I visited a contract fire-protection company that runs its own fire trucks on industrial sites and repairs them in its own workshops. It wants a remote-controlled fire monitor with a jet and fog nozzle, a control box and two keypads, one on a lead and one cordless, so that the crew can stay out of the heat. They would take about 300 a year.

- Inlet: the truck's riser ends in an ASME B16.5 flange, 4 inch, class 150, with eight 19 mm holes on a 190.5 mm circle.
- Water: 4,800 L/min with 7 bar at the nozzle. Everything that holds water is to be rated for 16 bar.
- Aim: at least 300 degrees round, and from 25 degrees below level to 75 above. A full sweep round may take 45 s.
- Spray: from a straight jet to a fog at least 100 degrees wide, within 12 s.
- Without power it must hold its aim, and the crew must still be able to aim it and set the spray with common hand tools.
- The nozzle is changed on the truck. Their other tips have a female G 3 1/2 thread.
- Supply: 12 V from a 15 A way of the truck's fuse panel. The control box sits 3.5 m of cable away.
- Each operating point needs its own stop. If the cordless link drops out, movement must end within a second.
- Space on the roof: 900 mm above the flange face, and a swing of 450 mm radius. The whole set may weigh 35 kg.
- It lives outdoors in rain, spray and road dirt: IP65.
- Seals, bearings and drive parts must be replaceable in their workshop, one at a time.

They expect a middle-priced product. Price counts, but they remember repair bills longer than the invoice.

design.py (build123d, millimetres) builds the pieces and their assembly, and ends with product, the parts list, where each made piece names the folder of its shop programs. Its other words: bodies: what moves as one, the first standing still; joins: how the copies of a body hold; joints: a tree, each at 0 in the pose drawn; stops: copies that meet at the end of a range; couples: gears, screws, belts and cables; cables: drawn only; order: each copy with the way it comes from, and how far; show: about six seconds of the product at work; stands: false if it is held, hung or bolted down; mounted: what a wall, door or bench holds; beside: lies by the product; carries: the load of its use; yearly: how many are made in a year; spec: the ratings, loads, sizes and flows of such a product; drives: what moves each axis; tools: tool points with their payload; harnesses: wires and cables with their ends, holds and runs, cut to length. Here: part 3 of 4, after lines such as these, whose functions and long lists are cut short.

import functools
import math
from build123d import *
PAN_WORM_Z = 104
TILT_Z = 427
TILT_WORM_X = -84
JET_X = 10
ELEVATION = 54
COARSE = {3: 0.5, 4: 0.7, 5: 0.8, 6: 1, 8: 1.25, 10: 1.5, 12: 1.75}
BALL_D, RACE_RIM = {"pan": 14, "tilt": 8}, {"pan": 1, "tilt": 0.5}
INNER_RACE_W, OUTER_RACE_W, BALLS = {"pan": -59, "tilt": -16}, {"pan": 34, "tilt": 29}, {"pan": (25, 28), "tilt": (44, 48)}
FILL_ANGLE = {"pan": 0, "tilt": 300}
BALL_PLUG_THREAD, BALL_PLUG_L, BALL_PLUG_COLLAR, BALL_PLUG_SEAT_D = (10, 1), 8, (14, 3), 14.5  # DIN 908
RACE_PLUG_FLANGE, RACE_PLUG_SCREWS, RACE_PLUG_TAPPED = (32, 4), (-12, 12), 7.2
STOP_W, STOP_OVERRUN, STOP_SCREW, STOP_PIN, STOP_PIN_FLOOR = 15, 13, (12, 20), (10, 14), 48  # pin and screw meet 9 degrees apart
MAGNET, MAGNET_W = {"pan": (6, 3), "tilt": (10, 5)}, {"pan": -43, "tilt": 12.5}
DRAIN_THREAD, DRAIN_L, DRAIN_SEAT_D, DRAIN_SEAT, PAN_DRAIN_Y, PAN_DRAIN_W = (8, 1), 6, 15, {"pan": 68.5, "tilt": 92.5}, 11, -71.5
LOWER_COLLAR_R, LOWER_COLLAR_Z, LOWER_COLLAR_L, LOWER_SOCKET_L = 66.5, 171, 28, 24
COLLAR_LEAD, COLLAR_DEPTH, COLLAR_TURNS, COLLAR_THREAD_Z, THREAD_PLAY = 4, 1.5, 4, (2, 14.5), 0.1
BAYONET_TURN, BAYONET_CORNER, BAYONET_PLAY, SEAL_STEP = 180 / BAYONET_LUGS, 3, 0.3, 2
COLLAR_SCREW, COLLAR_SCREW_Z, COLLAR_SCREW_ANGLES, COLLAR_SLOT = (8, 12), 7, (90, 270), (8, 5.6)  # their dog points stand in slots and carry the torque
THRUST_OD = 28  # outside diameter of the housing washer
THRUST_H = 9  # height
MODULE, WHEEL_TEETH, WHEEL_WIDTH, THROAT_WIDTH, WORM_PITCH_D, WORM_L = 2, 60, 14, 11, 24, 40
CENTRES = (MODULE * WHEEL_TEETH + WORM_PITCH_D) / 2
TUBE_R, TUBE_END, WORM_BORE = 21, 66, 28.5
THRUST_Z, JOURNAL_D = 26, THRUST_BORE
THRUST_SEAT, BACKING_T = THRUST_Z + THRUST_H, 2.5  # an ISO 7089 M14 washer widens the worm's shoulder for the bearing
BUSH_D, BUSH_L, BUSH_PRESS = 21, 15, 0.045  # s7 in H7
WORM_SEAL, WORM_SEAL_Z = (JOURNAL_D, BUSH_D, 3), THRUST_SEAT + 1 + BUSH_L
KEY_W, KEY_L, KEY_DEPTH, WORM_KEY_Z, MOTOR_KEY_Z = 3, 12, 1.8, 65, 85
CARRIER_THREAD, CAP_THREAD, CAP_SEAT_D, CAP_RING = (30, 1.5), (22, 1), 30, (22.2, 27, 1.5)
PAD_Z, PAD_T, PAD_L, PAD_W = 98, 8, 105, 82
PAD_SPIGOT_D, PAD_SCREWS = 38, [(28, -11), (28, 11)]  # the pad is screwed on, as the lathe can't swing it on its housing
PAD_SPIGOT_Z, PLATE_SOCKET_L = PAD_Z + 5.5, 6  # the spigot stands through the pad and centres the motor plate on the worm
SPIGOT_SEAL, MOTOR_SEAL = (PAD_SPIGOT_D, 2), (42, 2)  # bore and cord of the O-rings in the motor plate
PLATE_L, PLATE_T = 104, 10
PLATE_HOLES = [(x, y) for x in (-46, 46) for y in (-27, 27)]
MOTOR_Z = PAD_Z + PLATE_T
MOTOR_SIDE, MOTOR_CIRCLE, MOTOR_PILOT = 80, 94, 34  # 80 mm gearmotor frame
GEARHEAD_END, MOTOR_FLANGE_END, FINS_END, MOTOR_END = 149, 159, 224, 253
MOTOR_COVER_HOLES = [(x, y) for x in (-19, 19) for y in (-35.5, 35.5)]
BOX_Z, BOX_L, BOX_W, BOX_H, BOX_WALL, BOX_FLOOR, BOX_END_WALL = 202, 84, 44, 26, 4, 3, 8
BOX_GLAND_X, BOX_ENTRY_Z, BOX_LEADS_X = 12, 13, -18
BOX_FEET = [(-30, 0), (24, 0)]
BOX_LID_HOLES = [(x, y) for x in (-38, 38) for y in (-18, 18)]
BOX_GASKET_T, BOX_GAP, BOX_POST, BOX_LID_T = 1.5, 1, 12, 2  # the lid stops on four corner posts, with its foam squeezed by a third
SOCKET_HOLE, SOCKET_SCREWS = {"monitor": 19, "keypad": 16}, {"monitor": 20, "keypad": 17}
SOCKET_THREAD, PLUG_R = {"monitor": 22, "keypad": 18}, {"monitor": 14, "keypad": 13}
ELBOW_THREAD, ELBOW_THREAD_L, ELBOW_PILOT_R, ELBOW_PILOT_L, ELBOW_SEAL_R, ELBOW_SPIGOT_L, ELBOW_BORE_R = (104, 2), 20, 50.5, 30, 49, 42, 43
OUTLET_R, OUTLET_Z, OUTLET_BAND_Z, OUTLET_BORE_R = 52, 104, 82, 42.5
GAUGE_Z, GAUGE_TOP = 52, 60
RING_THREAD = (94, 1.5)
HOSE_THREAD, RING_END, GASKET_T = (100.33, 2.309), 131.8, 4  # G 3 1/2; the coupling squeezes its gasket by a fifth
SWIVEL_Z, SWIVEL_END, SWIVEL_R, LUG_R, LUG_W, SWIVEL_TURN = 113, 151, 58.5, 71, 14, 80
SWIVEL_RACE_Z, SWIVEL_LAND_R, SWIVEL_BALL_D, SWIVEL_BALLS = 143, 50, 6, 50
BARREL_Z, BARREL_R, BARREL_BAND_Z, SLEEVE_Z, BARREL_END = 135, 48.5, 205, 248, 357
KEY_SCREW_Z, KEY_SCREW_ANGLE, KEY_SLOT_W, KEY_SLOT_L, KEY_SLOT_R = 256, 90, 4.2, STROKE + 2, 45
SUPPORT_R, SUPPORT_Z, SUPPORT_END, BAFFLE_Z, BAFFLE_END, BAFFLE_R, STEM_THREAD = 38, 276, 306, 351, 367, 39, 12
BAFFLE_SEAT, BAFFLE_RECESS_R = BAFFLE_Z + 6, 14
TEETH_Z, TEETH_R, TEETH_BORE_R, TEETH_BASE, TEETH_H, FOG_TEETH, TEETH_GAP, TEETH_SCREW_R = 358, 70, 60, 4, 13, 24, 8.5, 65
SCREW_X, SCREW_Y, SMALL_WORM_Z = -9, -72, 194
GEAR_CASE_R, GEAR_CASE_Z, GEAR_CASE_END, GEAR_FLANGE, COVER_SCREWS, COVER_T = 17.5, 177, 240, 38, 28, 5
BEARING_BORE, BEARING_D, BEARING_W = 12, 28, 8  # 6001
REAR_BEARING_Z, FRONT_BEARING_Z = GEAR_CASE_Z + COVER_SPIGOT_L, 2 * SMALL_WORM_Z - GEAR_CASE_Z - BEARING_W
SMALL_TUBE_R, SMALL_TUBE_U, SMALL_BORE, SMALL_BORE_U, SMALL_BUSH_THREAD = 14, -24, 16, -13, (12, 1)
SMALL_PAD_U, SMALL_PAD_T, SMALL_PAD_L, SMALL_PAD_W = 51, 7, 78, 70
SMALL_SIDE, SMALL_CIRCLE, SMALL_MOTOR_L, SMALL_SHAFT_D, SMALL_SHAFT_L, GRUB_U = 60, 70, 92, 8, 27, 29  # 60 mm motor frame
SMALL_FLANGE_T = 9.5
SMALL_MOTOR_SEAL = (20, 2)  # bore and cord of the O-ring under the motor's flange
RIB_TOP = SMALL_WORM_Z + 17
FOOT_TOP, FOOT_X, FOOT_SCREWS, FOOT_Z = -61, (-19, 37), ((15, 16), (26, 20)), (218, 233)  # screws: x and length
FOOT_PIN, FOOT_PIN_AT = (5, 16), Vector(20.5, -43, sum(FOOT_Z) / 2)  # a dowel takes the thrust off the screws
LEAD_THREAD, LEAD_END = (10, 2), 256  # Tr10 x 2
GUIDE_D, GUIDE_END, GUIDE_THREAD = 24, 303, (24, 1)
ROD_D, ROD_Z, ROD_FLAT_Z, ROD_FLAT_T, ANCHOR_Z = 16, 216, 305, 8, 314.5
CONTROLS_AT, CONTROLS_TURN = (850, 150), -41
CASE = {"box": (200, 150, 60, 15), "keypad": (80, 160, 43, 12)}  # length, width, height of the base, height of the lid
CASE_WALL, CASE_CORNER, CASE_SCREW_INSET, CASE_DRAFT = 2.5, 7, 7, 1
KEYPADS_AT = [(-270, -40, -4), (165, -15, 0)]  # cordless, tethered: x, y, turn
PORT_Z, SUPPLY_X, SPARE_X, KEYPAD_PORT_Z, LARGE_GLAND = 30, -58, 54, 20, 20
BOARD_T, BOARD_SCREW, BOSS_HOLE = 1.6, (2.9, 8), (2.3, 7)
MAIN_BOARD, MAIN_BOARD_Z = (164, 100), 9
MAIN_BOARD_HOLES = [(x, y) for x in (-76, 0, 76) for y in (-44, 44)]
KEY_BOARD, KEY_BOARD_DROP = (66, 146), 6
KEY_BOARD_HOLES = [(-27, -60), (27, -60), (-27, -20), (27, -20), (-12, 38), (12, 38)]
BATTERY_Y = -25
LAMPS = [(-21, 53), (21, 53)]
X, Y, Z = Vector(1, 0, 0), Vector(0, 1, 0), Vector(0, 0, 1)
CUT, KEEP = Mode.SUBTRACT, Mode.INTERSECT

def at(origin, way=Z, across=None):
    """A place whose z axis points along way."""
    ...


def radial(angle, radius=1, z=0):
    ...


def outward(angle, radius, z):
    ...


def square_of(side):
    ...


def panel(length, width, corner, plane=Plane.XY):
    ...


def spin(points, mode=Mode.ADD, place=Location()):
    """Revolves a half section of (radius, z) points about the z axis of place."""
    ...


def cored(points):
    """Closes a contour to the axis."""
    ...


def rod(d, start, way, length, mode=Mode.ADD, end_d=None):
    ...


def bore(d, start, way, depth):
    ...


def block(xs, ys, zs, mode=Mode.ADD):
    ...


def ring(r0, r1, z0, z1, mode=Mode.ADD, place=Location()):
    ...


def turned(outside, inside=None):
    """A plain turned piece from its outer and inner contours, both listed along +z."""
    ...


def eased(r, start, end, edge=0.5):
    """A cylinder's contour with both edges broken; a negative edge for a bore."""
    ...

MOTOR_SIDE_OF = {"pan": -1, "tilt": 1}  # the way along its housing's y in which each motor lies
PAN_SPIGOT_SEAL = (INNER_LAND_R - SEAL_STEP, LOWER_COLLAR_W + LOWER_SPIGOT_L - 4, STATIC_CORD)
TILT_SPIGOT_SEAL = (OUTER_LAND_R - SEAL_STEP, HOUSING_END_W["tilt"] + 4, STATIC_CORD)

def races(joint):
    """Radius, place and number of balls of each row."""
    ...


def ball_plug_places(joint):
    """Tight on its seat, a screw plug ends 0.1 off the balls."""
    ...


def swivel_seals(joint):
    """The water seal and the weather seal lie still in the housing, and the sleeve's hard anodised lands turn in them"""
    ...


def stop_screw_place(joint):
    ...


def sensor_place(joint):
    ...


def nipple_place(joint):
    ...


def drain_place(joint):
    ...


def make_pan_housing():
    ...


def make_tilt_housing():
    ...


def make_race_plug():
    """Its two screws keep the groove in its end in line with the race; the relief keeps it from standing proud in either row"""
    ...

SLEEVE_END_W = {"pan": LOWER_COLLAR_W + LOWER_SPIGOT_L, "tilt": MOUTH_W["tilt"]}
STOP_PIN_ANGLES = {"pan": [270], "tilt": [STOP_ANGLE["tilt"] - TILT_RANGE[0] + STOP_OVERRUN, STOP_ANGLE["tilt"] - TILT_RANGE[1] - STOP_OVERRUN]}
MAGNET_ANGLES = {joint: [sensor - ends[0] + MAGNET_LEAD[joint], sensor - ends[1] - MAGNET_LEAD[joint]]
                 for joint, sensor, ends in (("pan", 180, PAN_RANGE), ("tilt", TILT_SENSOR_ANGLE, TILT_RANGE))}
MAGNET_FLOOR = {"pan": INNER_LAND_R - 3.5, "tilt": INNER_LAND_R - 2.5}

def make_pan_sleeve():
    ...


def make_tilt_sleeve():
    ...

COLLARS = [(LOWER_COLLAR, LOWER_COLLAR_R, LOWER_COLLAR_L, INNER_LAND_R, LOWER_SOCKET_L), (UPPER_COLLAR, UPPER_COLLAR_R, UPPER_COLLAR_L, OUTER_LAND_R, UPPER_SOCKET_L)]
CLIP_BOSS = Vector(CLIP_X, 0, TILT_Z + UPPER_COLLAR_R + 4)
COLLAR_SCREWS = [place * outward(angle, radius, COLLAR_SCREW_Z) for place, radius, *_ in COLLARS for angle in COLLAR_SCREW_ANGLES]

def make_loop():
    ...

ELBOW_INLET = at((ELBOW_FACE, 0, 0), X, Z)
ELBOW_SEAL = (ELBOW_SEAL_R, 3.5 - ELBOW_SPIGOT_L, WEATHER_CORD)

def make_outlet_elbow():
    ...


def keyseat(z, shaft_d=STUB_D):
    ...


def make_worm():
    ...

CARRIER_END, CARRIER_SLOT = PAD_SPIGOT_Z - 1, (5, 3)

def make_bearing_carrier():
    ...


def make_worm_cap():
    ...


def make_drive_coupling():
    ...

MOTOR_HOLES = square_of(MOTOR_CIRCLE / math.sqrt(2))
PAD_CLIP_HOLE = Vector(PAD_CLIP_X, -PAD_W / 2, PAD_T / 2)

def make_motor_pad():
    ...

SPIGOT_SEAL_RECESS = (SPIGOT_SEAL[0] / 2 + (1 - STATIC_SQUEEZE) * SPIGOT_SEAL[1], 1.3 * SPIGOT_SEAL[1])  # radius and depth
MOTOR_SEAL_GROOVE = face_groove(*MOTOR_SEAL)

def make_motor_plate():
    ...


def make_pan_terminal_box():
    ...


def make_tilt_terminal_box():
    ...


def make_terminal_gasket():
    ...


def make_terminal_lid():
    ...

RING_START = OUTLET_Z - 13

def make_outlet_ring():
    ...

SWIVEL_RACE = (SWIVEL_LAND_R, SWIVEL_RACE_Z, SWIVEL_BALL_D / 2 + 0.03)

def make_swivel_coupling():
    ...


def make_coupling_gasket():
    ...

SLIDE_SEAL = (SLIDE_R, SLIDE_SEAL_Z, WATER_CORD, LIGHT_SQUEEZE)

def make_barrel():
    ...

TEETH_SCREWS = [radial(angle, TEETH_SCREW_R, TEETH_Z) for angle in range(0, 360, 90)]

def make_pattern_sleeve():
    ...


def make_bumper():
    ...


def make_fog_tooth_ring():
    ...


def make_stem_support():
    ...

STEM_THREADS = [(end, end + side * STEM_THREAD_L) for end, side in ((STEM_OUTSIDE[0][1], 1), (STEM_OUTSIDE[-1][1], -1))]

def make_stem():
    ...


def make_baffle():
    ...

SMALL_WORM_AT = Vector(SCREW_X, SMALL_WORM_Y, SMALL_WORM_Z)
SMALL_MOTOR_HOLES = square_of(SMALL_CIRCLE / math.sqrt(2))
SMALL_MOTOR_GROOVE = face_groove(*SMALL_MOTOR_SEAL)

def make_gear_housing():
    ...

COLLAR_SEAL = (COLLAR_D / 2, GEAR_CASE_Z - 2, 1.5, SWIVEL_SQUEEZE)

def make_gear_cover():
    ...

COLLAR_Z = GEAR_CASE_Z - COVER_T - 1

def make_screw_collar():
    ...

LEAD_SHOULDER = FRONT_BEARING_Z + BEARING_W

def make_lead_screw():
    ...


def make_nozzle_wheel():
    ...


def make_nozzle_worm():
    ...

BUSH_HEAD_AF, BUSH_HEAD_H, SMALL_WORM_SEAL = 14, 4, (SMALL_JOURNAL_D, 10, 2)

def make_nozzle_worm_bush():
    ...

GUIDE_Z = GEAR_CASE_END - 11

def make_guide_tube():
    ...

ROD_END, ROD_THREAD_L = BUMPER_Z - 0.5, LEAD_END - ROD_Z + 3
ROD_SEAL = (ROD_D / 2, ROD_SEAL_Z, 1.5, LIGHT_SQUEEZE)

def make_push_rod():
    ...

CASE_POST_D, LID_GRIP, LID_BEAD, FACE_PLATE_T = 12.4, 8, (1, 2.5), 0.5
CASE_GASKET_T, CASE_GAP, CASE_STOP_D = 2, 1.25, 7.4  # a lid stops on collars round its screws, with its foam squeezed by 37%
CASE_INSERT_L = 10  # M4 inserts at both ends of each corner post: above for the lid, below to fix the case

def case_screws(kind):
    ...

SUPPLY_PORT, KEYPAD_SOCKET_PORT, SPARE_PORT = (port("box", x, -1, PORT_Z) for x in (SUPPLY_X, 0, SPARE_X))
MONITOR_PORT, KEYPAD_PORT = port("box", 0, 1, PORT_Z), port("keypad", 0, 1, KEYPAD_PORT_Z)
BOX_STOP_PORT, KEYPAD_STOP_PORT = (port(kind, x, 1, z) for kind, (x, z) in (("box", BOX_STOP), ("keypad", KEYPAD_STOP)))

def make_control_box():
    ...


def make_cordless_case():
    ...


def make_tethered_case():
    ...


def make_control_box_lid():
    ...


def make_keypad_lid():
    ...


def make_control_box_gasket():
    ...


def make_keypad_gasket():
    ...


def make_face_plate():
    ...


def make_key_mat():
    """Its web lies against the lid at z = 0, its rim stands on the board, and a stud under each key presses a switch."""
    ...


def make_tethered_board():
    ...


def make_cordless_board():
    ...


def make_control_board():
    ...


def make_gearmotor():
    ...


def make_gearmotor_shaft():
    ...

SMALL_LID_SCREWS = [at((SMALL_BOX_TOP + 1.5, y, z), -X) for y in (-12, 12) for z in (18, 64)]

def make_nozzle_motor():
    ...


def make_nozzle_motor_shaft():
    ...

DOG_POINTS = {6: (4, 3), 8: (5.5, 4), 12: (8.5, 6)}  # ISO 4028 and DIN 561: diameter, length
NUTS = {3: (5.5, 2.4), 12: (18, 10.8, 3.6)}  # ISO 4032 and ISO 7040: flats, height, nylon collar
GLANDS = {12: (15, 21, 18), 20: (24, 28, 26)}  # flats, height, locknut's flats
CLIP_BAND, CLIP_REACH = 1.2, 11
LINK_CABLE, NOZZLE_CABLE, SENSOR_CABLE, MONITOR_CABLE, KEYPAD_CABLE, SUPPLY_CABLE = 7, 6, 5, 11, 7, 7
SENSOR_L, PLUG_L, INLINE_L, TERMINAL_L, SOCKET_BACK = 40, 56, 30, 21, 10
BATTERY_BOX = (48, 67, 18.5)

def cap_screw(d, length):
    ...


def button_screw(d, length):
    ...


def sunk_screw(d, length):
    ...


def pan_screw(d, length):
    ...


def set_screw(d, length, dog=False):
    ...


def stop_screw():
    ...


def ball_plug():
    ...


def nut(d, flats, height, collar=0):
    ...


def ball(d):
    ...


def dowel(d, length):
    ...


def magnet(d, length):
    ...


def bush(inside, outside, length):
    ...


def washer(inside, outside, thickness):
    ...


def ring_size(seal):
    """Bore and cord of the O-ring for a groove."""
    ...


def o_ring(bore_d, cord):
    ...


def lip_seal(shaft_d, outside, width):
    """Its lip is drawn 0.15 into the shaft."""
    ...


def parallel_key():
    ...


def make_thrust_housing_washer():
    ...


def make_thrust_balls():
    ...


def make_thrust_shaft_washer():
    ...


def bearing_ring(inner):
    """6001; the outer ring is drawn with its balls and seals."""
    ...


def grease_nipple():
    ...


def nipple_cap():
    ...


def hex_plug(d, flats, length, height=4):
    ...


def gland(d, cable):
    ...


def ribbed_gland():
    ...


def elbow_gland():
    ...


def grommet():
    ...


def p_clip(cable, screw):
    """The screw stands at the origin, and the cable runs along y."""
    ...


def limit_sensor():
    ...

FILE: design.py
def panel_socket(kind):
    back, r, flange = SOCKET_HOLE[kind] / 2 - 0.1, SOCKET_THREAD[kind] / 2, SOCKET_SCREWS[kind] + 6
    with BuildPart() as socket:
        extrude(panel(flange, flange, 3), 2)
        spin(cored([(back, -SOCKET_BACK), (back, 1), (r, 1), (r, 13.5), (r - 0.5, 14)]))
        bore(2 * r - 4, (0, 0, 14), -Z, 9)
        for place in square_of(SOCKET_SCREWS[kind]):
            bore(3.2, place, Z, 2)
    return socket.part


def cable_plug(kind):
    """Drawn as it sits on its socket; coupling ring and back nut are fluted."""
    r, grip = SOCKET_THREAD[kind] / 2, PLUG_R[kind]
    with BuildPart() as plug:
        spin(cored([(r - 2.1, 5), (r - 2.1, 14), (r, 14), (r, 6), *eased(grip, 6, 22, 1), (grip - 3, 22), (grip - 3, 32), (grip - 4, 34), (grip - 4, 41),
                    (grip - 1, 41), (grip - 1, 50), (grip - 4, 51), (grip - 5.5, PLUG_L)]))
        with Locations((0, 0, 14)):
            with PolarLocations(grip + 0.8, 12):
                Cylinder(1.6, 11, mode=CUT)
        with Locations((0, 0, 46)):
            with PolarLocations(grip + 1.2, 6, start_angle=30):
                Cylinder(3.6, 12, mode=CUT)
    return plug.part


def inline_half(plug):
    """One half of a moulded two-pole connector; the halves meet at z = 0."""
    with BuildPart() as half:
        spin(cored([*([(5, -9), (5, 0)] if plug else []), (7.5, 0), (8, 0.5), (8, 19), (5, 25), (4.2, INLINE_L)]))
        if not plug:
            bore(10, (0, 0), Z, 9)
    return half.part


@functools.cache
def ring_terminal():
    with BuildPart() as terminal:
        ring(3.2, 5.8, 0, 0.8)
        block((-2, 2), (-4.5, -13), (0, 0.8))
        rod(4.5, (0, -11, 2.3), -Y, TERMINAL_L - 11)
    return terminal.part


def dust_cap():
    with BuildPart() as cap:
        spin(cored([(14.5, 0), (15, 0.5), (15, 11), (14, 12), (3, 12), (3, 14)]))
        bore(18, (0, 0), Z, 9)
        with PolarLocations(15.8, 14):
            Cylinder(1.5, 30, mode=CUT)
    return cap.part


@functools.cache
def light_pipe():
    return turned([(1.8, -6), (1.95, -5), (1.95, 0), (4.5, 0), (4.5, 0.8), (2.6, 1.2), (2.2, 2.6), (1, 3.4)])


@functools.cache
def stop_button():
    return turned([(5, -16), (5, -9), (6, -9), (6, 0), (8.5, 0), (8.5, 2.5), (5.5, 3), (5.5, 6), (4, 7)])


def battery_box():
    with BuildPart() as box:
        extrude(panel(*BATTERY_BOX[:2], 2), BATTERY_BOX[2])
    return box.part


# ================================================================ places
PAN = at((0, 0, PAN_WORM_Z), Z, X)
TILT = at((TILT_WORM_X, 0, TILT_Z), X, Z)
SWIVELS = {"pan": PAN, "tilt": TILT}
DRIVES = [at((-CENTRES, 0, PAN_WORM_Z), -Y, X), at((TILT_WORM_X, 0, TILT_Z - CENTRES), -Y, Z)]
BOXES = [drive * at((MOTOR_SIDE / 2, 0, BOX_Z), X, Z) for drive in DRIVES]
NOZZLE = Location((JET_X, 0, TILT_Z), (ELEVATION - 90, 0, 0))
COUPLING = NOZZLE * Rot(0, 0, SWIVEL_TURN)
SCREW = NOZZLE * Pos(SCREW_X, SCREW_Y)
SMALL_WORM = NOZZLE * at(SMALL_WORM_AT, X, Y)
SMALL_MOTOR = SMALL_WORM * Pos(0, 0, SMALL_PAD_U)
FLIP = Rot(180, 0, 0)
THRUSTS = [drive * turn * Pos(0, 0, -THRUST_SEAT) for drive in DRIVES for turn in (Rot(), FLIP)]
BOX_GLANDS = [BOXES[k] * at((BOX_GLAND_X, side * BOX_W / 2, BOX_ENTRY_Z), Y * side, X) for k, side in ((0, -1), (1, 1), (1, -1))]  # link, link, nozzle cable
GROMMETS = [box * at((-BOX_L / 2, 0, BOX_ENTRY_Z), -X) for box in BOXES]
MONITOR_SOCKET = BOXES[0] * at((BOX_L / 2, 0, BOX_H / 2), X, Y)
SENSORS = [place * sensor_place(joint) for joint, place in SWIVELS.items()]
MOTOR_CLIP = DRIVES[0] * Location((*MOTOR_HOLES[1], MOTOR_FLANGE_END), (0, 0, -105))
COLLAR_CLIP = Location(CLIP_BOSS, (0, 0, 80))
PAD_CLIP = DRIVES[1] * at(PAD_CLIP_HOLE + Z * (PAD_Z - PAD_T), -Y, (-0.6, 0, 0.8))
INLINE = at((-60, -62, 534), (0.85, -0.47, 0.24))
CONTROLS = Location(CONTROLS_AT, CONTROLS_TURN)
KEYPADS = [CONTROLS * Location((x, y), turn) for x, y, turn in KEYPADS_AT]
CASES = [("box", CONTROLS), ("keypad", KEYPADS[0]), ("keypad", KEYPADS[1])]
LIDS = [place * Pos(0, 0, CASE[kind][2] + CASE_GAP) for kind, place in CASES]
KEY_MATS = [place * Pos(0, 0, CASE["keypad"][3] - CASE_WALL) for place in LIDS[1:]]
KEY_BOARDS = [place * Pos(0, 0, -KEY_BOARD_DROP - BOARD_T) for place in KEY_MATS]
MONITOR_PLUG = CONTROLS * at((-148, 22, PLUG_R["monitor"]), (-0.55, 0.83, 0))
RING_TERMINALS = [CONTROLS * Location(place, -15) for place in ((-176, -62), (-198, -88))]
DUST_CAP = CONTROLS * Pos(-34, -104)
STOP_BUTTONS = [KEYPADS[0] * KEYPAD_PORT, KEYPADS[1] * KEYPAD_STOP_PORT, CONTROLS * BOX_STOP_PORT]


def ball_turns(count):
    """How far each ball of a row has gone from the filling hole, in the order of filling."""
    return sorted((360 * (k - count // 2) / count for k in range(count)), key=abs, reverse=True)


def ball_places(joint):
    return [SWIVELS[joint] * Pos(radial(FILL_ANGLE[joint] + turn, radius, w)) for radius, w, count in races(joint) for turn in ball_turns(count)]


def up(z):
    return Pos(0, 0, z)


def seated(seal):
    """An O-ring in its groove."""
    return up(seal[1]) * o_ring(*ring_size(seal))


if __name__ == "__main__":
    worm, carrier, worm_cap, muff, motor_pad, motor_plate = make_worm(), make_bearing_carrier(), make_worm_cap(), make_drive_coupling(), make_motor_pad(), make_motor_plate()
    gearmotor, gearmotor_shaft, terminal_gasket, terminal_lid = make_gearmotor(), make_gearmotor_shaft(), make_terminal_gasket(), make_terminal_lid()
    keypad_lid, keypad_gasket, key_mat, face_plate = make_keypad_lid(), make_keypad_gasket(), make_key_mat(), make_face_plate()
    race_plug = make_race_plug()
    assembly = Compound(children=[
        PAN * make_pan_housing(),  # Pan housing-1
        PAN * make_pan_sleeve(),  # Pan sleeve-1
        Location() * make_loop(),  # Loop-1
        TILT * make_tilt_housing(),  # Tilt housing-1
        TILT * make_tilt_sleeve(),  # Tilt sleeve-1
        NOZZLE * make_outlet_elbow(),  # Outlet elbow-1
        *[place * set_screw(*COLLAR_SCREW, True) for place in COLLAR_SCREWS],  # Collar screw
        NOZZLE * at((0, -GAUGE_TOP, GAUGE_Z), -Y) * hex_plug(10, 11, 9),  # Gauge plug-1
        PAN * seated(PAN_SPIGOT_SEAL),  # Lower collar seal-1
        TILT * seated(TILT_SPIGOT_SEAL),  # Upper collar seal-1
        NOZZLE * ELBOW_INLET * seated(ELBOW_SEAL),  # Elbow seal-1
        *[place * seated(swivel_seals(joint)[0]) for joint, place in SWIVELS.items()],  # Water seal
        *[place * seated(swivel_seals(joint)[1]) for joint, place in SWIVELS.items()],  # Weather seal
        *[place * ball(BALL_D["pan"]) for place in ball_places("pan")],  # Pan ball
        *[PAN * seat * race_plug for seat in ball_plug_places("pan")],  # Race plug
        *[PAN * seat * Pos(x, 0, RACE_PLUG_FLANGE[1]) * cap_screw(4, 10) for seat in ball_plug_places("pan") for x in RACE_PLUG_SCREWS],  # Race plug screw
        *[place * ball(BALL_D["tilt"]) for place in ball_places("tilt")],  # Swivel ball
        *[TILT * seat * ball_plug() for seat in ball_plug_places("tilt")],  # Ball plug
        *[place * stop_screw_place(joint) * stop_screw() for joint, place in SWIVELS.items()],  # Stop screw
        *[place * drain_place(joint) * hex_plug(DRAIN_THREAD[0], 10, DRAIN_L) for joint, place in SWIVELS.items()],  # Relief valve
        *[place * outward(angle, STOP_PIN_FLOOR, STOP_W) * dowel(*STOP_PIN) for joint, place in SWIVELS.items() for angle in STOP_PIN_ANGLES[joint]],  # Stop pin
        *[PAN * outward(angle, MAGNET_FLOOR["pan"], MAGNET_W["pan"]) * magnet(*MAGNET["pan"]) for angle in MAGNET_ANGLES["pan"]],  # Pan magnet
        *[TILT * outward(angle, MAGNET_FLOOR["tilt"], MAGNET_W["tilt"]) * magnet(*MAGNET["tilt"]) for angle in MAGNET_ANGLES["tilt"]],  # Tilt magnet
        *[place * limit_sensor() for place in SENSORS],  # Limit sensor
        *[place * nipple_place(joint) * grease_nipple() for joint, place in SWIVELS.items()],  # Grease nipple
        *[place * nipple_place(joint) * nipple_cap() for joint, place in SWIVELS.items()],  # Nipple cap
        *[drive * worm for drive in DRIVES],  # Worm
        *[drive * up(z) * bush(JOURNAL_D, BUSH_D + BUSH_PRESS, BUSH_L) for drive in DRIVES for z in (-THRUST_SEAT - 1 - BUSH_L, THRUST_SEAT + 1)],  # Worm bush
        *[place * make_thrust_housing_washer() for place in THRUSTS],  # Thrust housing washer
        *[place * make_thrust_balls() for place in THRUSTS],  # Thrust balls
        *[place * make_thrust_shaft_washer() for place in THRUSTS],  # Thrust shaft washer
        *[place * up(THRUST_H) * washer(JOURNAL_D, THRUST_OD, BACKING_T) for place in THRUSTS],  # Backing washer
        *[drive * carrier for drive in DRIVES],  # Bearing carrier
        *[drive * up(WORM_SEAL_Z + WORM_SEAL[2]) * FLIP * lip_seal(*WORM_SEAL) for drive in DRIVES],  # Worm seal
        *[drive * up(-TUBE_END) * FLIP * washer(*CAP_RING) for drive in DRIVES],  # Cap washer
        *[drive * up(-TUBE_END - CAP_RING[2]) * FLIP * worm_cap for drive in DRIVES],  # Worm cap
        *[drive * muff for drive in DRIVES],  # Drive coupling
        *[drive * Location(keyseat(z)) * parallel_key() for drive in DRIVES for z in (WORM_KEY_Z, MOTOR_KEY_Z)],  # Key
        *[drive * up(PAD_Z - PAD_T) * motor_pad for drive in DRIVES],  # Motor pad
        *[drive * Pos(x, y, PAD_Z - 0.2) * sunk_screw(6, 20) for drive in DRIVES for x, y in PAD_SCREWS],  # Pad screw
        *[drive * up(PAD_Z) * motor_plate for drive in DRIVES],  # Motor plate
        *[drive * up(PAD_Z + SPIGOT_SEAL_RECESS[1] / 2) * o_ring(*SPIGOT_SEAL) for drive in DRIVES],  # Spigot seal
        *[drive * up(MOTOR_Z - MOTOR_SEAL_GROOVE[2] / 2) * o_ring(*MOTOR_SEAL) for drive in DRIVES],  # Motor seal
        *[drive * Pos(x, y, MOTOR_Z) * cap_screw(6, PLATE_T + PAD_T) for drive in DRIVES for x, y in PLATE_HOLES],  # Plate screw
        *[drive * gearmotor for drive in DRIVES],  # Gearmotor
        *[drive * gearmotor_shaft for drive in DRIVES],  # Gearmotor shaft
        MOTOR_CLIP * up(2 * CLIP_BAND) * cap_screw(5, 60),  # Motor screw-1
        *[drive * Pos(*hole, MOTOR_FLANGE_END) * cap_screw(5, 60) for drive in DRIVES for hole in MOTOR_HOLES if drive is DRIVES[1] or hole != MOTOR_HOLES[1]],  # Motor screw
        *[drive * Pos(x, y, FINS_END) * pan_screw(4, 8) for drive in DRIVES for x, y in MOTOR_COVER_HOLES],  # Motor cover screw
        BOXES[0] * make_pan_terminal_box(),  # Pan terminal box-1
        BOXES[1] * make_tilt_terminal_box(),  # Tilt terminal box-1
        *[box * Pos(x, y, BOX_FLOOR) * button_screw(4, 8) for box in BOXES for x, y in BOX_FEET],  # Terminal box screw
        *[box * up(BOX_H) * terminal_gasket for box in BOXES],  # Terminal gasket

        *[box * up(BOX_H + BOX_GAP) * terminal_lid for box in BOXES],  # Terminal lid
        *[box * Pos(x, y, BOX_H + BOX_GAP + BOX_LID_T) * button_screw(3, 8) for box in BOXES for x, y in BOX_LID_HOLES],  # Terminal lid screw
        *[place * gland(12, LINK_CABLE) for place in (BOX_GLANDS[0], CONTROLS * SUPPLY_PORT, KEYPADS[1] * KEYPAD_PORT)],  # Cable gland
        BOX_GLANDS[1] * elbow_gland(),  # Elbow gland-1
        BOX_GLANDS[2] * ribbed_gland(),  # Nozzle cable gland-1
        *[place * grommet() for place in GROMMETS],  # Grommet
        MONITOR_SOCKET * panel_socket("monitor"),  # Monitor socket-1
        *[MONITOR_SOCKET * Pos(x, y, 2) * pan_screw(3, 6) for x, y in square_of(SOCKET_SCREWS["monitor"])],  # Monitor socket screw
        MOTOR_CLIP * p_clip(SENSOR_CABLE, 5),  # Motor clip-1
        COLLAR_CLIP * p_clip(NOZZLE_CABLE, 4),  # Collar clip-1
        COLLAR_CLIP * up(2 * CLIP_BAND) * button_screw(4, 8),  # Clip screw-1
        PAD_CLIP * p_clip(LINK_CABLE, 4),  # Pad clip-1
        PAD_CLIP * up(2 * CLIP_BAND) * button_screw(4, 8),  # Clip screw-2
        INLINE * FLIP * inline_half(False),  # Inline socket-1
        INLINE * inline_half(True),  # Inline plug-1
        NOZZLE * make_outlet_ring(),  # Outlet ring-1
        COUPLING * make_swivel_coupling(),  # Swivel coupling-1
        NOZZLE * up(BARREL_Z - GASKET_T) * make_coupling_gasket(),  # Coupling gasket-1
        *[COUPLING * Pos(radial(180 + turn, *SWIVEL_RACE[:2])) * ball(SWIVEL_BALL_D) for turn in ball_turns(SWIVEL_BALLS)],  # Coupling ball
        COUPLING * outward(180, SWIVEL_LAND_R + 9.1, SWIVEL_RACE_Z) * set_screw(8, 6),  # Coupling plug-1
        NOZZLE * make_barrel(),  # Barrel-1
        NOZZLE * make_stem_support(),  # Stem support-1
        NOZZLE * make_stem(),  # Stem-1
        NOZZLE * make_baffle(),  # Baffle-1
        *[NOZZLE * place * nut(STEM_THREAD, *NUTS[STEM_THREAD]) for place in (up(SUPPORT_Z) * FLIP, up(BAFFLE_SEAT))],  # Stem nut
        NOZZLE * seated(SLIDE_SEAL),  # Sleeve seal-1
        NOZZLE * make_pattern_sleeve(),  # Pattern sleeve-1
        NOZZLE * outward(KEY_SCREW_ANGLE, KEY_SLOT_R + 10.2, KEY_SCREW_Z) * set_screw(6, 10, True),  # Key screw-1
        NOZZLE * make_bumper(),  # Bumper-1
        NOZZLE * make_fog_tooth_ring(),  # Fog tooth ring-1
        *[NOZZLE * Pos(place) * up(TEETH_BASE) * button_screw(3, 10) for place in TEETH_SCREWS],  # Tooth ring screw
        NOZZLE * make_gear_housing(),  # Gear housing-1
        NOZZLE * at(FOOT_PIN_AT, -Y) * dowel(*FOOT_PIN),  # Foot pin-1
        *[NOZZLE * at((FOOT_SCREWS[0][0], FOOT_TOP, z), -Y) * cap_screw(5, FOOT_SCREWS[0][1]) for z in FOOT_Z],  # Short foot screw
        *[NOZZLE * at((FOOT_SCREWS[1][0], FOOT_TOP, z), -Y) * cap_screw(5, FOOT_SCREWS[1][1]) for z in FOOT_Z],  # Long foot screw
        SCREW * up(GEAR_CASE_Z - COVER_T) * make_gear_cover(),  # Gear cover-1
        *[SCREW * Pos(x, y, GEAR_CASE_Z - COVER_T) * FLIP * cap_screw(4, 10) for x, y in square_of(COVER_SCREWS)],  # Gear cover screw
        SCREW * make_lead_screw(),  # Lead screw-1
        *[SCREW * up(z) * bearing_ring(True) for z in (REAR_BEARING_Z, FRONT_BEARING_Z)],  # Bearing inner ring
        *[SCREW * up(z) * bearing_ring(False) for z in (REAR_BEARING_Z, FRONT_BEARING_Z)],  # Bearing outer ring
        SCREW * make_nozzle_wheel(),  # Nozzle wheel-1
        SCREW * Location(keyseat(SMALL_WORM_Z, BEARING_BORE)) * parallel_key(),  # Key-5
        SCREW * make_screw_collar(),  # Screw collar-1
        *[SCREW * seated(seal) for seal in (COLLAR_SEAL, ROD_SEAL)],  # Actuator seal
        SCREW * up(COLLAR_Z) * FLIP * cap_screw(4, 12),  # End screw-1
        SCREW * make_guide_tube(),  # Guide tube-1
        SCREW * make_push_rod(),  # Push rod-1
        SCREW * at((0, -ROD_FLAT_T / 2, ANCHOR_Z), -Y) * button_screw(6, 16),  # Anchor screw-1
        SMALL_WORM * make_nozzle_worm(),  # Nozzle worm-1
        SMALL_WORM * up(SMALL_TUBE_U) * make_nozzle_worm_bush(),  # Nozzle worm bush-1
        SMALL_WORM * up(SMALL_TUBE_U - BUSH_HEAD_H + SMALL_WORM_SEAL[2]) * FLIP * lip_seal(*SMALL_WORM_SEAL),  # Nozzle worm seal-1
        SMALL_WORM * outward(90, SMALL_SHAFT_D / 2 + 3, GRUB_U) * set_screw(4, 4),  # Worm set screw-1
        SMALL_WORM * outward(90, RIB_TOP - SMALL_WORM_Z, GRUB_U) * hex_plug(5, 7, 6, 2),  # Access plug-1
        SMALL_MOTOR * up(-SMALL_MOTOR_GROOVE[2] / 2) * o_ring(*SMALL_MOTOR_SEAL),  # Nozzle motor seal-1
        SMALL_MOTOR * make_nozzle_motor(),  # Nozzle motor-1
        SMALL_MOTOR * make_nozzle_motor_shaft(),  # Nozzle motor shaft-1
        *[SMALL_MOTOR * Pos(x, y, SMALL_FLANGE_T) * cap_screw(4, 16) for x, y in SMALL_MOTOR_HOLES],  # Nozzle motor screw
        *[SMALL_MOTOR * seat * pan_screw(3, 6) for seat in SMALL_LID_SCREWS],  # Nozzle lid screw
        CONTROLS * make_control_box(),  # Control box-1
        LIDS[0] * up(-CASE_GAP) * make_control_box_gasket(),  # Control box gasket-1
        LIDS[0] * make_control_box_lid(),  # Control box lid-1
        CONTROLS * up(MAIN_BOARD_Z) * make_control_board(),  # Control board-1
        *[CONTROLS * Pos(x, y, MAIN_BOARD_Z + BOARD_T) * pan_screw(*BOARD_SCREW) for x, y in MAIN_BOARD_HOLES],  # Board screw
        *[place * Pos(x, y) * FLIP * pan_screw(*BOARD_SCREW) for place in KEY_BOARDS for x, y in KEY_BOARD_HOLES],  # Board screw
        *[place * Pos(x, y, LID_GRIP) * pan_screw(4, 16) for (kind, _), place in zip(CASES, LIDS) for x, y in case_screws(kind)],  # Case screw
        CONTROLS * SPARE_PORT * gland(12, 0),  # Blanked gland-1
        *[place * up(-CASE_WALL) * FLIP * nut(12, GLANDS[12][2], 4) for place in (CONTROLS * SUPPLY_PORT, CONTROLS * SPARE_PORT, KEYPADS[1] * KEYPAD_PORT)],  # Gland nut
        CONTROLS * MONITOR_PORT * gland(LARGE_GLAND, MONITOR_CABLE),  # Large gland-1
        CONTROLS * MONITOR_PORT * up(-CASE_WALL) * FLIP * nut(LARGE_GLAND, GLANDS[LARGE_GLAND][2], 4),  # Large gland nut-1
        CONTROLS * KEYPAD_SOCKET_PORT * panel_socket("keypad"),  # Keypad socket-1
        *[CONTROLS * KEYPAD_SOCKET_PORT * Pos(x, y, 2) * pan_screw(3, 8) for x, y in square_of(SOCKET_SCREWS["keypad"])],  # Keypad socket screw
        *[CONTROLS * KEYPAD_SOCKET_PORT * Pos(x, y, -CASE_WALL) * FLIP * nut(3, *NUTS[3]) for x, y in square_of(SOCKET_SCREWS["keypad"])],  # Keypad socket nut
        CONTROLS * KEYPAD_SOCKET_PORT * cable_plug("keypad"),  # Keypad plug-1
        MONITOR_PLUG * cable_plug("monitor"),  # Monitor plug-1
        *[place * ring_terminal() for place in RING_TERMINALS],  # Ring terminal
        DUST_CAP * dust_cap(),  # Dust cap-1
        KEYPADS[0] * make_cordless_case(),  # Cordless case-1
        KEYPADS[1] * make_tethered_case(),  # Tethered case-1
        *[place * up(-CASE_GAP) * keypad_gasket for place in LIDS[1:]],  # Keypad gasket
        *[place * keypad_lid for place in LIDS[1:]],  # Keypad lid
        *[place * up(CASE_WALL) * face_plate for place in KEY_MATS],  # Face plate
        *[place * key_mat for place in KEY_MATS],  # Key mat
        *[place * Pos(*LAMPS[0], CASE_WALL + FACE_PLATE_T) * light_pipe() for place in KEY_MATS],  # Red light pipe
        *[place * Pos(*LAMPS[1], CASE_WALL + FACE_PLATE_T) * light_pipe() for place in KEY_MATS],  # Green light pipe
        KEY_BOARDS[0] * make_cordless_board(),  # Cordless board-1
        KEY_BOARDS[1] * make_tethered_board(),  # Tethered board-1
        KEYPADS[0] * Pos(0, BATTERY_Y, CASE_WALL) * battery_box(),  # Battery box-1
        *[place * stop_button() for place in STOP_BUTTONS],  # Stop button
        *[place * up(-CASE_WALL) * FLIP * nut(12, 14, 2.5) for place in STOP_BUTTONS],  # Stop button nut
    ])


# ================================================================ the product
def point(place, x=0, y=0, z=0):
    return [round(v, 3) for v in (place * Pos(x, y, z)).position]


def way(place, direction=Z):
    return [round(v, 6) for v in (place * Pos(direction)).position - place.position]


def copies(name, first, last=None):
    return [f"{name}-{k}" for k in (range(first, last + 1) if last else range(1, first + 1))]


def made(name, material, finish, *threads, **more):
    return {name: {"folder": name.lower().replace(" ", "_"), "material": material, "finish": finish, **({"threads": list(threads)} if threads else {}), **more}}


def unit(name, sold_as, material, finish, grams, *threads, **more):
    return {name: {"bought": sold_as, "material": material, "finish": finish, "grams": grams, **({"threads": list(threads)} if threads else {}), **more}}


def stainless(name, size, finish="stainless steel"):
    return {name: {"bought": size, "material": "stainless steel 304", "finish": finish}}


def nitrile(name, size):
    return {name: {"bought": "ORING {:g}x{:g}".format(*size), "material": "rubber NBR", "finish": "black rubber"}}


def thread(male, d, pitch, start, end, place=Location()):
    return {"male": male, "d": d, "pitch": pitch, "from": point(place, z=start), "to": point(place, z=end)}


def dog_screw(name, standard, d, length, grams, finish="stainless steel"):
    return unit(name, f"dog point set screw {standard} M{d} x {length}, A2", "stainless steel 304", finish, grams, thread(True, d, COARSE[d], 0, DOG_POINTS[d][1] - length))


def shaft_seal(name, size, grams):
    return unit(name, "rotary shaft seal G {} x {} x {}, single lip, NBR".format(*size), "rubber NBR", "black rubber", grams)


def enclosure_base(name, sold_as, kind, material, grams):
    height = CASE[kind][2]
    return unit(name, sold_as, material, GREY, grams,
                *(thread(False, 4, COARSE[4], *ends, Pos(place)) for place in case_screws(kind) for ends in ((0, CASE_INSERT_L), (height, height - CASE_INSERT_L))))


def nylon_gland(name, d, what, grams):
    return unit(name, f"black nylon dome cable gland, M{d} x 1.5, {what}, IP68", "PA6", "black plastic", grams, thread(True, d, 1.5, 0, -7))


RED, BLACK, GREY, ANODISED = "#e01518 paint", "#1e1e20 paint", "#d9d6d0 plastic", "black anodised"
CAST, WROUGHT, BRASS = "aluminium A356", "aluminium 6061-T6", "brass C360"
GEARMOTOR = "DC gear motor 12 V 60 W, 80 mm frame, spur gearhead 36:1, 83 rpm, 5.5 N m, IP66"
NOZZLE_MOTOR = "DC motor 12 V 25 W, 60 mm frame, 1800 rpm, 0.135 N m, IP66, with terminal box, angled gland and lead"
THRUST_BEARING = "stainless thrust ball bearing S51102, 15 x 28 x 9"
LARGE_ENCLOSURE, SMALL_ENCLOSURE = "catalogue enclosure 200 x 150 x 75, IP65", "catalogue enclosure 160 x 80 x 58, IP65"

PIECES = {
    **{name: piece for joint, side in MOTOR_SIDE_OF.items() for name, piece in made(
        f"{joint.title()} housing", CAST, RED, thread(False, *CARRIER_THREAD, PAD_SPIGOT_Z, PAD_SPIGOT_Z - 18, at((-CENTRES, 0), Y * side)),
        thread(False, *CAP_THREAD, TUBE_END, TUBE_END - 11, at((-CENTRES, 0), Y * -side))).items()},
    **made("Loop", CAST, RED),
    **made("Outlet elbow", CAST, RED, thread(True, *ELBOW_THREAD, -ELBOW_THREAD_L, -3, ELBOW_INLET), thread(False, *RING_THREAD, OUTLET_Z - 14, OUTLET_Z)),
    **made("Pan sleeve", WROUGHT, ANODISED),
    **made("Tilt sleeve", WROUGHT, ANODISED, thread(False, *ELBOW_THREAD, SLEEVE_END_W["tilt"] - ELBOW_THREAD_L, SLEEVE_END_W["tilt"] - 5)),
    **made("Worm", "stainless steel 304", "stainless steel"),
    **made("Bearing carrier", BRASS, "brass", thread(True, *CARRIER_THREAD, CARRIER_END - 14, CARRIER_END)),
    **made("Worm cap", BRASS, RED, thread(True, *CAP_THREAD, -8, -2)),
    **made("Drive coupling", "stainless steel 303", "stainless steel"),
    **made("Motor pad", WROUGHT, RED),
    **made("Motor plate", WROUGHT, BLACK),
    **made("Pan terminal box", WROUGHT, "#2c2b2b paint"),
    **made("Tilt terminal box", WROUGHT, "#2c2b2b paint"),
    **made("Terminal gasket", "foam", "black rubber"),  # closed-cell EPDM
    **made("Terminal lid", "aluminium 5052-H32", "#2c2b2b paint"),
    **made("Outlet ring", BRASS, "brass", thread(True, *RING_THREAD, RING_START, OUTLET_Z - 3), thread(True, *HOSE_THREAD, OUTLET_Z + 7, RING_END)),
    **made("Swivel coupling", WROUGHT, ANODISED, thread(False, *HOSE_THREAD, SWIVEL_Z, BARREL_Z - 5)),
    **made("Coupling gasket", "rubber EPDM", "black rubber"),
    **made("Barrel", WROUGHT, ANODISED),
    **made("Stem support", WROUGHT, ANODISED),
    **made("Stem", "stainless steel 304", "stainless steel", *(thread(True, STEM_THREAD, COARSE[STEM_THREAD], *ends) for ends in STEM_THREADS)),
    **made("Baffle", WROUGHT, ANODISED),
    **made("Pattern sleeve", WROUGHT, ANODISED),
    **made("Bumper", "rubber EPDM", "black rubber"),
    **made("Fog tooth ring", "acetal (POM)", "black plastic"),
    **made("Gear housing", CAST, RED, thread(False, *GUIDE_THREAD, GEAR_CASE_END - 14, GEAR_CASE_END, Pos(SCREW_X, SCREW_Y)),
           thread(False, *SMALL_BUSH_THREAD, SMALL_TUBE_U, SMALL_BORE_U, at(SMALL_WORM_AT, X))),
    **made("Gear cover", WROUGHT, ANODISED),
    **made("Lead screw", "stainless steel 303", "stainless steel", thread(True, *LEAD_THREAD, LEAD_SHOULDER + 6, LEAD_END)),
    **made("Nozzle wheel", "phosphor bronze", "bronze"),
    **made("Screw collar", WROUGHT, ANODISED),
    **made("Guide tube", WROUGHT, ANODISED, thread(True, *GUIDE_THREAD, GUIDE_Z, GEAR_CASE_END - 2)),
    **made("Push rod", "phosphor bronze", "black", thread(False, *LEAD_THREAD, ROD_Z, ROD_Z + ROD_THREAD_L)),
    **made("Nozzle worm", "stainless steel 303", "stainless steel"),
    **made("Nozzle worm bush", BRASS, "brass", thread(True, *SMALL_BUSH_THREAD, 2, 10.7)),
    **made("Face plate", "PET", "#4fb2e6 plastic"),
    **made("Key mat", "rubber EPDM", "#f4f2f2 plastic"),
    **made("Control board", "FR4", "green"),
    **made("Tethered board", "FR4", "green"),
    **made("Cordless board", "FR4", "green"),
    **made("Race plug", WROUGHT, RED),
    **enclosure_base("Control box", f"base of {LARGE_ENCLOSURE}, drilled to order", "box", "PC", 240),
    **unit("Control box lid", f"lid of {LARGE_ENCLOSURE}", "PC", GREY, 116),
    **unit("Control box gasket", f"foam seal of {LARGE_ENCLOSURE}", "foam", "#b8b6b2 plastic", 1),
    **enclosure_base("Cordless case", f"base of {SMALL_ENCLOSURE}, with one hole drilled to order", "keypad", "ABS", 100),
    **enclosure_base("Tethered case", f"base of {SMALL_ENCLOSURE}, with two holes drilled to order", "keypad", "ABS", 100),
    **unit("Keypad lid", f"lid of {SMALL_ENCLOSURE}, with cut-outs and bosses to order", "ABS", GREY, 47),
    **unit("Keypad gasket", f"foam seal of {SMALL_ENCLOSURE}", "foam", "#b8b6b2 plastic", 0.7),
    **unit("Gearmotor", GEARMOTOR, "aluminium", "#2c2b2b paint", 2500, *(thread(False, 4, 0.7, 0, -7, at((MOTOR_SIDE / 2, 0, BOX_Z + z), X)) for z, _ in BOX_FEET),
           *(thread(False, 4, 0.7, FINS_END, FINS_END - 10, Pos(x, y)) for x, y in MOTOR_COVER_HOLES)),
    **unit("Gearmotor shaft", GEARMOTOR, "steel", "bright steel", 57),
    **unit("Nozzle motor", NOZZLE_MOTOR, "aluminium", "#2c2b2b paint", 750, *(thread(False, 3, COARSE[3], 0, -8, seat) for seat in SMALL_LID_SCREWS)),
    **unit("Nozzle motor shaft", NOZZLE_MOTOR, "steel", "bright steel", 18),
    **unit("Limit sensor", "two-wire Hall sensor M12 x 1, 9 to 30 V, 12 mA clear, 4 mA at a south pole and 20 mA at a north pole, switches at 10 mT, IP67, with lead", "PA6", "black plastic", 25, thread(True, 12, 1, 0, -9)),
    **unit("Thrust housing washer", THRUST_BEARING, "stainless steel 420", "ground steel", 8.9),
    **unit("Thrust balls", THRUST_BEARING, "stainless steel 420", "bright steel", 6),
    **unit("Thrust shaft washer", THRUST_BEARING, "stainless steel 420", "ground steel", 9.1),
    **unit("Worm bush", "sintered bronze bush 15 x 21 x 15", "sintered bronze", "bronze", 17),
    **unit("Key", "parallel key DIN6885 A 3 x 3 x 12, stainless", "stainless steel 316", "stainless steel", 0.8),
    "Bearing inner ring": {"bought": "BEARING 6001", "material": "stainless steel 420"},  # S6001-2RS
    "Bearing outer ring": {"bought": "BEARING 6001", "material": "stainless steel 420"},
    "Pan magnet": {"bought": "MAGNET 6x3"},
    "Tilt magnet": {"bought": "MAGNET 10x5"},
    "Board screw": {"bought": "TAPPING 2.9x8"},
    **unit("Swivel ball", "plastic bearing ball 8 mm, polyamide-imide", "PAI plastic", "#8a6a2a plastic", 0.38),  # steel would dent the aluminium races
    **unit("Pan ball", "plastic bearing ball 14 mm, polyamide-imide", "PAI plastic", "#8a6a2a plastic", 2),
    **unit("Coupling ball", "plastic bearing ball 6 mm, polyamide-imide", "PAI plastic", "#8a6a2a plastic", 0.16),
    **stainless("Stop pin", "ISO2338 10x14"),
    **stainless("Foot pin", "ISO2338 5x16"),
    "Coupling plug": {"bought": "ISO4026 M8x6", "material": "brass", "finish": "brass"},
    **stainless("Backing washer", "ISO7089 M14"),
    **stainless("Worm set screw", "ISO4026 M4x4"),
    **stainless("Race plug screw", "ISO4762 M4x10"),
    **stainless("Pad screw", "ISO10642 M6x20"),
    **stainless("Plate screw", "ISO4762 M6x18", "blackened steel"),
    **stainless("Motor screw", "ISO4762 M5x60"),
    **stainless("Motor cover screw", "ISO7045 M4x8"),
    **stainless("Terminal box screw", "ISO7380 M4x8"),
    **stainless("Terminal lid screw", "ISO7380 M3x8", "blackened steel"),
    **stainless("Monitor socket screw", "ISO7045 M3x6"),
    **stainless("Keypad socket screw", "ISO7045 M3x8"),
    **stainless("Keypad socket nut", "ISO4032 M3"),
    **stainless("Clip screw", "ISO7380 M4x8", RED),
    **stainless("Stem nut", "ISO7040 M12"),
    **stainless("Tooth ring screw", "ISO7380 M3x10"),
    **stainless("Short foot screw", "ISO4762 M5x16"),
    **stainless("Long foot screw", "ISO4762 M5x20"),
    **stainless("Gear cover screw", "ISO4762 M4x10"),
    **stainless("End screw", "ISO4762 M4x12"),
    **stainless("Anchor screw", "ISO7380 M6x16"),
    **stainless("Nozzle motor screw", "ISO4762 M4x16"),
    **stainless("Nozzle lid screw", "ISO7045 M3x6", "blackened steel"),
    **stainless("Case screw", "ISO7045 M4x16"),
    **dog_screw("Stop screw", "with hexagon head DIN 561", *STOP_SCREW, 29),
    **dog_screw("Collar screw", "ISO 4028", *COLLAR_SCREW, 2.9, RED),
    **dog_screw("Key screw", "ISO 4028", 6, 10, 1.5),
    **nitrile("Water seal", ring_size(swivel_seals("pan")[0])),
    **nitrile("Weather seal", ring_size(swivel_seals("pan")[1])),
    **nitrile("Lower collar seal", ring_size(PAN_SPIGOT_SEAL)),
    **nitrile("Upper collar seal", ring_size(TILT_SPIGOT_SEAL)),
    **nitrile("Elbow seal", ring_size(ELBOW_SEAL)),
    **nitrile("Sleeve seal", ring_size(SLIDE_SEAL)),
    **nitrile("Actuator seal", ring_size(COLLAR_SEAL)),
    **nitrile("Spigot seal", SPIGOT_SEAL),
    **nitrile("Motor seal", MOTOR_SEAL),
    **nitrile("Nozzle motor seal", SMALL_MOTOR_SEAL),
    **shaft_seal("Worm seal", WORM_SEAL, 1.3),
    **shaft_seal("Nozzle worm seal", SMALL_WORM_SEAL, 0.2),
    **unit("Ball plug", "screw plug DIN 908 M10 x 1, A2, hexagon socket 5", "stainless steel 304", "stainless steel", 7, thread(True, *BALL_PLUG_THREAD, 0, -BALL_PLUG_L)),
    **unit("Relief valve", "grease relief plug M8 x 1, stainless, opens at 0.05 bar", "stainless steel 304", RED, 4, thread(True, *DRAIN_THREAD, 0, -DRAIN_L)),
    **unit("Access plug", "membrane vent plug M5, stainless, IP67", "stainless steel 304", "stainless steel", 2, thread(True, 5, COARSE[5], 0, -6)),
    **unit("Gauge plug", "hexagon taper plug DIN 909 M10 x 1, A2", "stainless steel 304", RED, 9, thread(True, 10, 1, 0, -9)),
    **unit("Grease nipple", "stainless straight grease nipple, DIN 71412, M6", "stainless steel 303", "stainless steel", 3.1, thread(True, 6, 1, -5.5, 0)),
    **unit("Cap washer", "nylon sealing washer for M22, 22.2 x 27 x 1.5", "PA6", "white plastic", 0.3),
    **unit("Nipple cap", "grease nipple cap", "TPE", "#f2e23a plastic", 0.4),
    **nylon_gland("Cable gland", 12, "cable 3.5 to 7 mm", 4),
    **nylon_gland("Elbow gland", 12, "90 degree elbow, cable 3.5 to 7 mm", 8),
    **nylon_gland("Nozzle cable gland", 12, "long ribbed body, cable 3 to 6 mm", 5),
    **nylon_gland("Blanked gland", 12, "with blanking plug", 4),
    **nylon_gland("Large gland", LARGE_GLAND, "cable 7 to 13 mm", 11),
    **unit("Gland nut", "gland locknut M12 x 1.5, nylon", "PA6", "black plastic", 1, thread(False, 12, 1.5, 0, 4)),
    **unit("Large gland nut", f"gland locknut M{LARGE_GLAND} x 1.5, nylon", "PA6", "black plastic", 1.5, thread(False, LARGE_GLAND, 1.5, 0, 4)),
    **unit("Grommet", "rubber grommet 5 x 8, for a 4 mm wall", "rubber EPDM", "black rubber", 0.5),
    **unit("Motor clip", "nylon P-clip 5 mm, 9 wide, M5, natural", "PA6", "white plastic", 0.6, flexible=True),
    **unit("Collar clip", "nylon P-clip 6 mm, 9 wide, M4, red", "PA6", "#e01518 plastic", 0.7, flexible=True),
    **unit("Pad clip", "nylon P-clip 7 mm, 9 wide, M4, red", "PA6", "#e01518 plastic", 0.8, flexible=True),
    **unit("Monitor socket", "flanged circular socket, 10 poles, 10 A, contacts for 2.5 mm2, IP67", "PA6", "black plastic", 18),
    **unit("Keypad socket", "flanged circular socket, 6 poles, 10 A, IP67", "PA6", "black plastic", 12, thread(True, 18, 1, 5, 14)),
    **unit("Monitor plug", "circular cable plug, 10 poles, 10 A, contacts for 2.5 mm2, cable 7 to 13 mm, IP67", "PA6", "black plastic", 38),
    **unit("Keypad plug", "circular cable plug, 6 poles, 10 A, IP67", "PA6", "black plastic", 30, thread(False, 18, 1, 6, 14)),
    **unit("Inline socket", "moulded inline socket, 2 poles, 10 A, IP67", "TPE", "black plastic", 6),
    **unit("Inline plug", "moulded inline plug, 2 poles, 10 A, IP67", "TPE", "black plastic", 7),
    **unit("Ring terminal", "insulated crimp ring terminal, 6.4 mm eye, 2.5 mm2", "copper", "tin", 1.2),
    **unit("Dust cap", "bridging dust cap with chain, for a circular socket of 6 poles, poles 5 and 6 linked", "PA6", "black plastic", 7),
    **unit("Red light pipe", "panel light pipe 4 mm, red", "PC", "#6a1420 plastic", 0.2),
    **unit("Green light pipe", "panel light pipe 4 mm, green", "PC", "#2f7a62 plastic", 0.2),
    **unit("Battery box", "battery holder with lid and switch 3 x AA, 67 x 48 x 18.5, 4.5 V, with alkaline cells", "ABS", "black plastic", 95),
    **unit("Stop button", "sealed latching push button M12, stays open when pushed, 24 V 1 A, red", "PA6", "#d01818 plastic", 5, thread(True, 12, 0.75, 0, -9)),
    **unit("Stop button nut", "panel nut M12 x 0.75", "brass", "nickel", 1, thread(False, 12, 0.75, 0, 2.5)),
}


def share(name, each, k):
    """The copies that the k-th of several like units takes, counted from 0."""
    return copies(name, each * k + 1, each * (k + 1))


def put(names, place=None, direction=Z, travel=30, **more):
    step = {"put": [names] if isinstance(names, str) else names, **more}
    return {**step, "from": way(place, direction), "travel": travel} if place is not None else step


def group(name, *steps):
    return {"group": name, "steps": list(steps)}


def fill_row(name, first, count, place, hole_angle):
    return [put(f"{name}-{first + n}", place, radial(hole_angle), 40, **({"turn": {"at": point(place), "axis": way(place), "angle": -turn}} if turn else {}))
            for n, turn in enumerate(ball_turns(count))]


def dress_sleeve(joint, k, *before_pins):
    place = SWIVELS[joint]
    return [*(put(name, place, radial(angle), 15) for name, angle in zip(copies(f"{joint.title()} magnet", 2), MAGNET_ANGLES[joint])), *before_pins,
            *(put(f"Stop pin-{k + 1 + n}", place, radial(angle), 20) for n, angle in enumerate(STOP_PIN_ANGLES[joint]))]


def thrust_bearing(n):
    return [f"Thrust housing washer-{n}", f"Thrust balls-{n}", f"Thrust shaft washer-{n}"]


def build_swivel(joint, k):
    """From the bare housing to its wired drive."""
    place, drive, box, n, fill = SWIVELS[joint], DRIVES[k], BOXES[k], k + 1, FILL_ANGLE[joint]
    (inner, outer), balls = BALLS[joint], ("Pan ball", "Swivel ball")[k]
    plugs = [copies("Race plug", 2), copies("Race plug screw", 4)] if joint == "pan" else [copies("Ball plug", 2)]
    return [
        put(f"Water seal-{n}", place, Z, 160), put(f"Weather seal-{n}", place, Z, 15),
        put(f"Worm bush-{2 * k + 1}", drive, -Z, 40), put(thrust_bearing(2 * k + 1), drive, Z, 140), put(f"Backing washer-{2 * k + 1}", drive, Z, 130), put(f"@{joint} sleeve", place, Z, 160),
        *fill_row(balls, 1, inner, place, fill), *fill_row(balls, inner + 1, outer, place, fill),
        *(put(names, place, radial(fill)) for names in plugs), put(f"Stop screw-{n}", place * stop_screw_place(joint)),
        put(f"Grease nipple-{n}", place * nipple_place(joint)), put(f"Nipple cap-{n}", place * nipple_place(joint)), put(f"Limit sensor-{n}", SENSORS[k]),
        group(f"{joint} worm", put(f"Worm-{n}"), put(f"Key-{2 * k + 1}", drive, X)), put(f"@{joint} worm", drive, Z, 175, lead=math.pi * MODULE, at=point(drive)),
        put(f"Backing washer-{2 * n}", drive, Z, 80), put(thrust_bearing(2 * n), drive, Z, 80),
        group(f"{joint} carrier", put(f"Bearing carrier-{n}"), put(f"Worm bush-{2 * n}", drive, -Z), put(f"Worm seal-{n}", drive, Z, 55)), put(f"@{joint} carrier", drive, Z, 75),
        put(f"Cap washer-{n}", drive, -Z), put(f"Worm cap-{n}", drive, -Z), put(f"Drive coupling-{n}", drive, Z, 50),
        put(f"Motor pad-{n}", drive), put(share("Pad screw", 2, k), drive), put(f"Spigot seal-{n}", drive),
        put(f"Motor plate-{n}", drive), put(share("Plate screw", 4, k), drive), put(f"Motor seal-{n}", drive),
        group(f"{joint} motor", put([f"Gearmotor-{n}", f"Gearmotor shaft-{n}"]), put(share("Motor cover screw", 4, k), drive, Z, 45), put(f"Key-{2 * n}", drive, X),
              put(f"{joint.title()} terminal box-1", box), put(share("Terminal box screw", 2, k), box), put(f"Grommet-{n}", GROMMETS[k], Z, 10)),
        put(f"@{joint} motor", drive, Z, 40), *([put("Motor clip-1", drive)] if joint == "pan" else []), put(share("Motor screw", 4, k), drive, Z, 100),
        put(("Cable gland-1", "Elbow gland-1")[k], BOX_GLANDS[k])]


def lock_collar(k):
    return [put(copy, COLLARS[k][0], radial(angle), 15) for copy, angle in zip(share("Collar screw", 2, k), COLLAR_SCREW_ANGLES)]


def fit_stop_button(n):
    return [put(f"Stop button-{n}", STOP_BUTTONS[n - 1]), put(f"Stop button nut-{n}", STOP_BUTTONS[n - 1], -Z, 20)]


def close_terminal_box(k):
    return [put(f"Terminal gasket-{k + 1}", BOXES[k]), put(f"Terminal lid-{k + 1}", BOXES[k]), put(share("Terminal lid screw", 4, k), BOXES[k])]


def build_keypad(k, kind, *fittings):
    place, n = KEYPADS[k], k + 1
    return [
        group(f"keypad lid {n}", put(f"Keypad lid-{n}"), put(f"Face plate-{n}", place), put([f"Red light pipe-{n}", f"Green light pipe-{n}"], place), put(f"Key mat-{n}", place, -Z),
              put(f"{kind} board-1", place, -Z), put(share("Board screw", 6, n), place, -Z)),
        put(f"{kind} case-1", place), *fit_stop_button(n), *fittings,
        put(f"Keypad gasket-{n}", place), put(f"@keypad lid {n}", place), put(share("Case screw", 4, n), place)]


ORDER = [
    put("Pan housing-1"), put("Relief valve-1", PAN, -X),
    group("pan sleeve", put("Pan sleeve-1"), *dress_sleeve("pan", 0), put("Lower collar seal-1", PAN)),
    *build_swivel("pan", 0), put("Monitor socket-1", MONITOR_SOCKET), put(copies("Monitor socket screw", 4), MONITOR_SOCKET),
    put("Loop-1", PAN, Z, LOWER_SOCKET_L, lead=COLLAR_LEAD, at=point(PAN)), *lock_collar(0),
    group("tilt housing", put("Tilt housing-1"), put("Upper collar seal-1", TILT, -Z), put("Relief valve-2", TILT, -X)),
    put("@tilt housing", TILT, Z, 40, turn={"at": point(TILT), "axis": way(TILT), "angle": -BAYONET_TURN}), *lock_collar(1),
    group("elbow", put("Outlet elbow-1"), put("Elbow seal-1", TILT, -Z), put("Gauge plug-1", NOZZLE, -Y), put("Outlet ring-1", NOZZLE)),
    group("tilt sleeve", put("Tilt sleeve-1"), *dress_sleeve("tilt", 1, put("@elbow", TILT, Z, 50))),
    *build_swivel("tilt", 1), put("Nozzle cable gland-1", BOX_GLANDS[2]), put("Collar clip-1", PAN), put("Clip screw-1", PAN),

    put("Pad clip-1", PAD_CLIP), put("Clip screw-2", PAD_CLIP), put("Inline socket-1", PAN),
    group("stem", put("Stem support-1"), put("Stem-1", NOZZLE, Z, 45), put("Stem nut-1", NOZZLE, -Z)),
    group("pattern sleeve", put("Pattern sleeve-1"), put("Fog tooth ring-1", NOZZLE), put(copies("Tooth ring screw", 4), NOZZLE), put("Bumper-1", NOZZLE, Z, 55)),
    group("lead screw", put("Lead screw-1"), put(["Bearing inner ring-2", "Bearing outer ring-2"], SCREW, -Z, 40), put("Key-5", SCREW, X), put("Nozzle wheel-1", SCREW, -Z),
          put(["Bearing inner ring-1", "Bearing outer ring-1"], SCREW, -Z), put("Screw collar-1", SCREW, -Z), put("Actuator seal-1", SCREW, -Z), put("End screw-1", SCREW, -Z)),
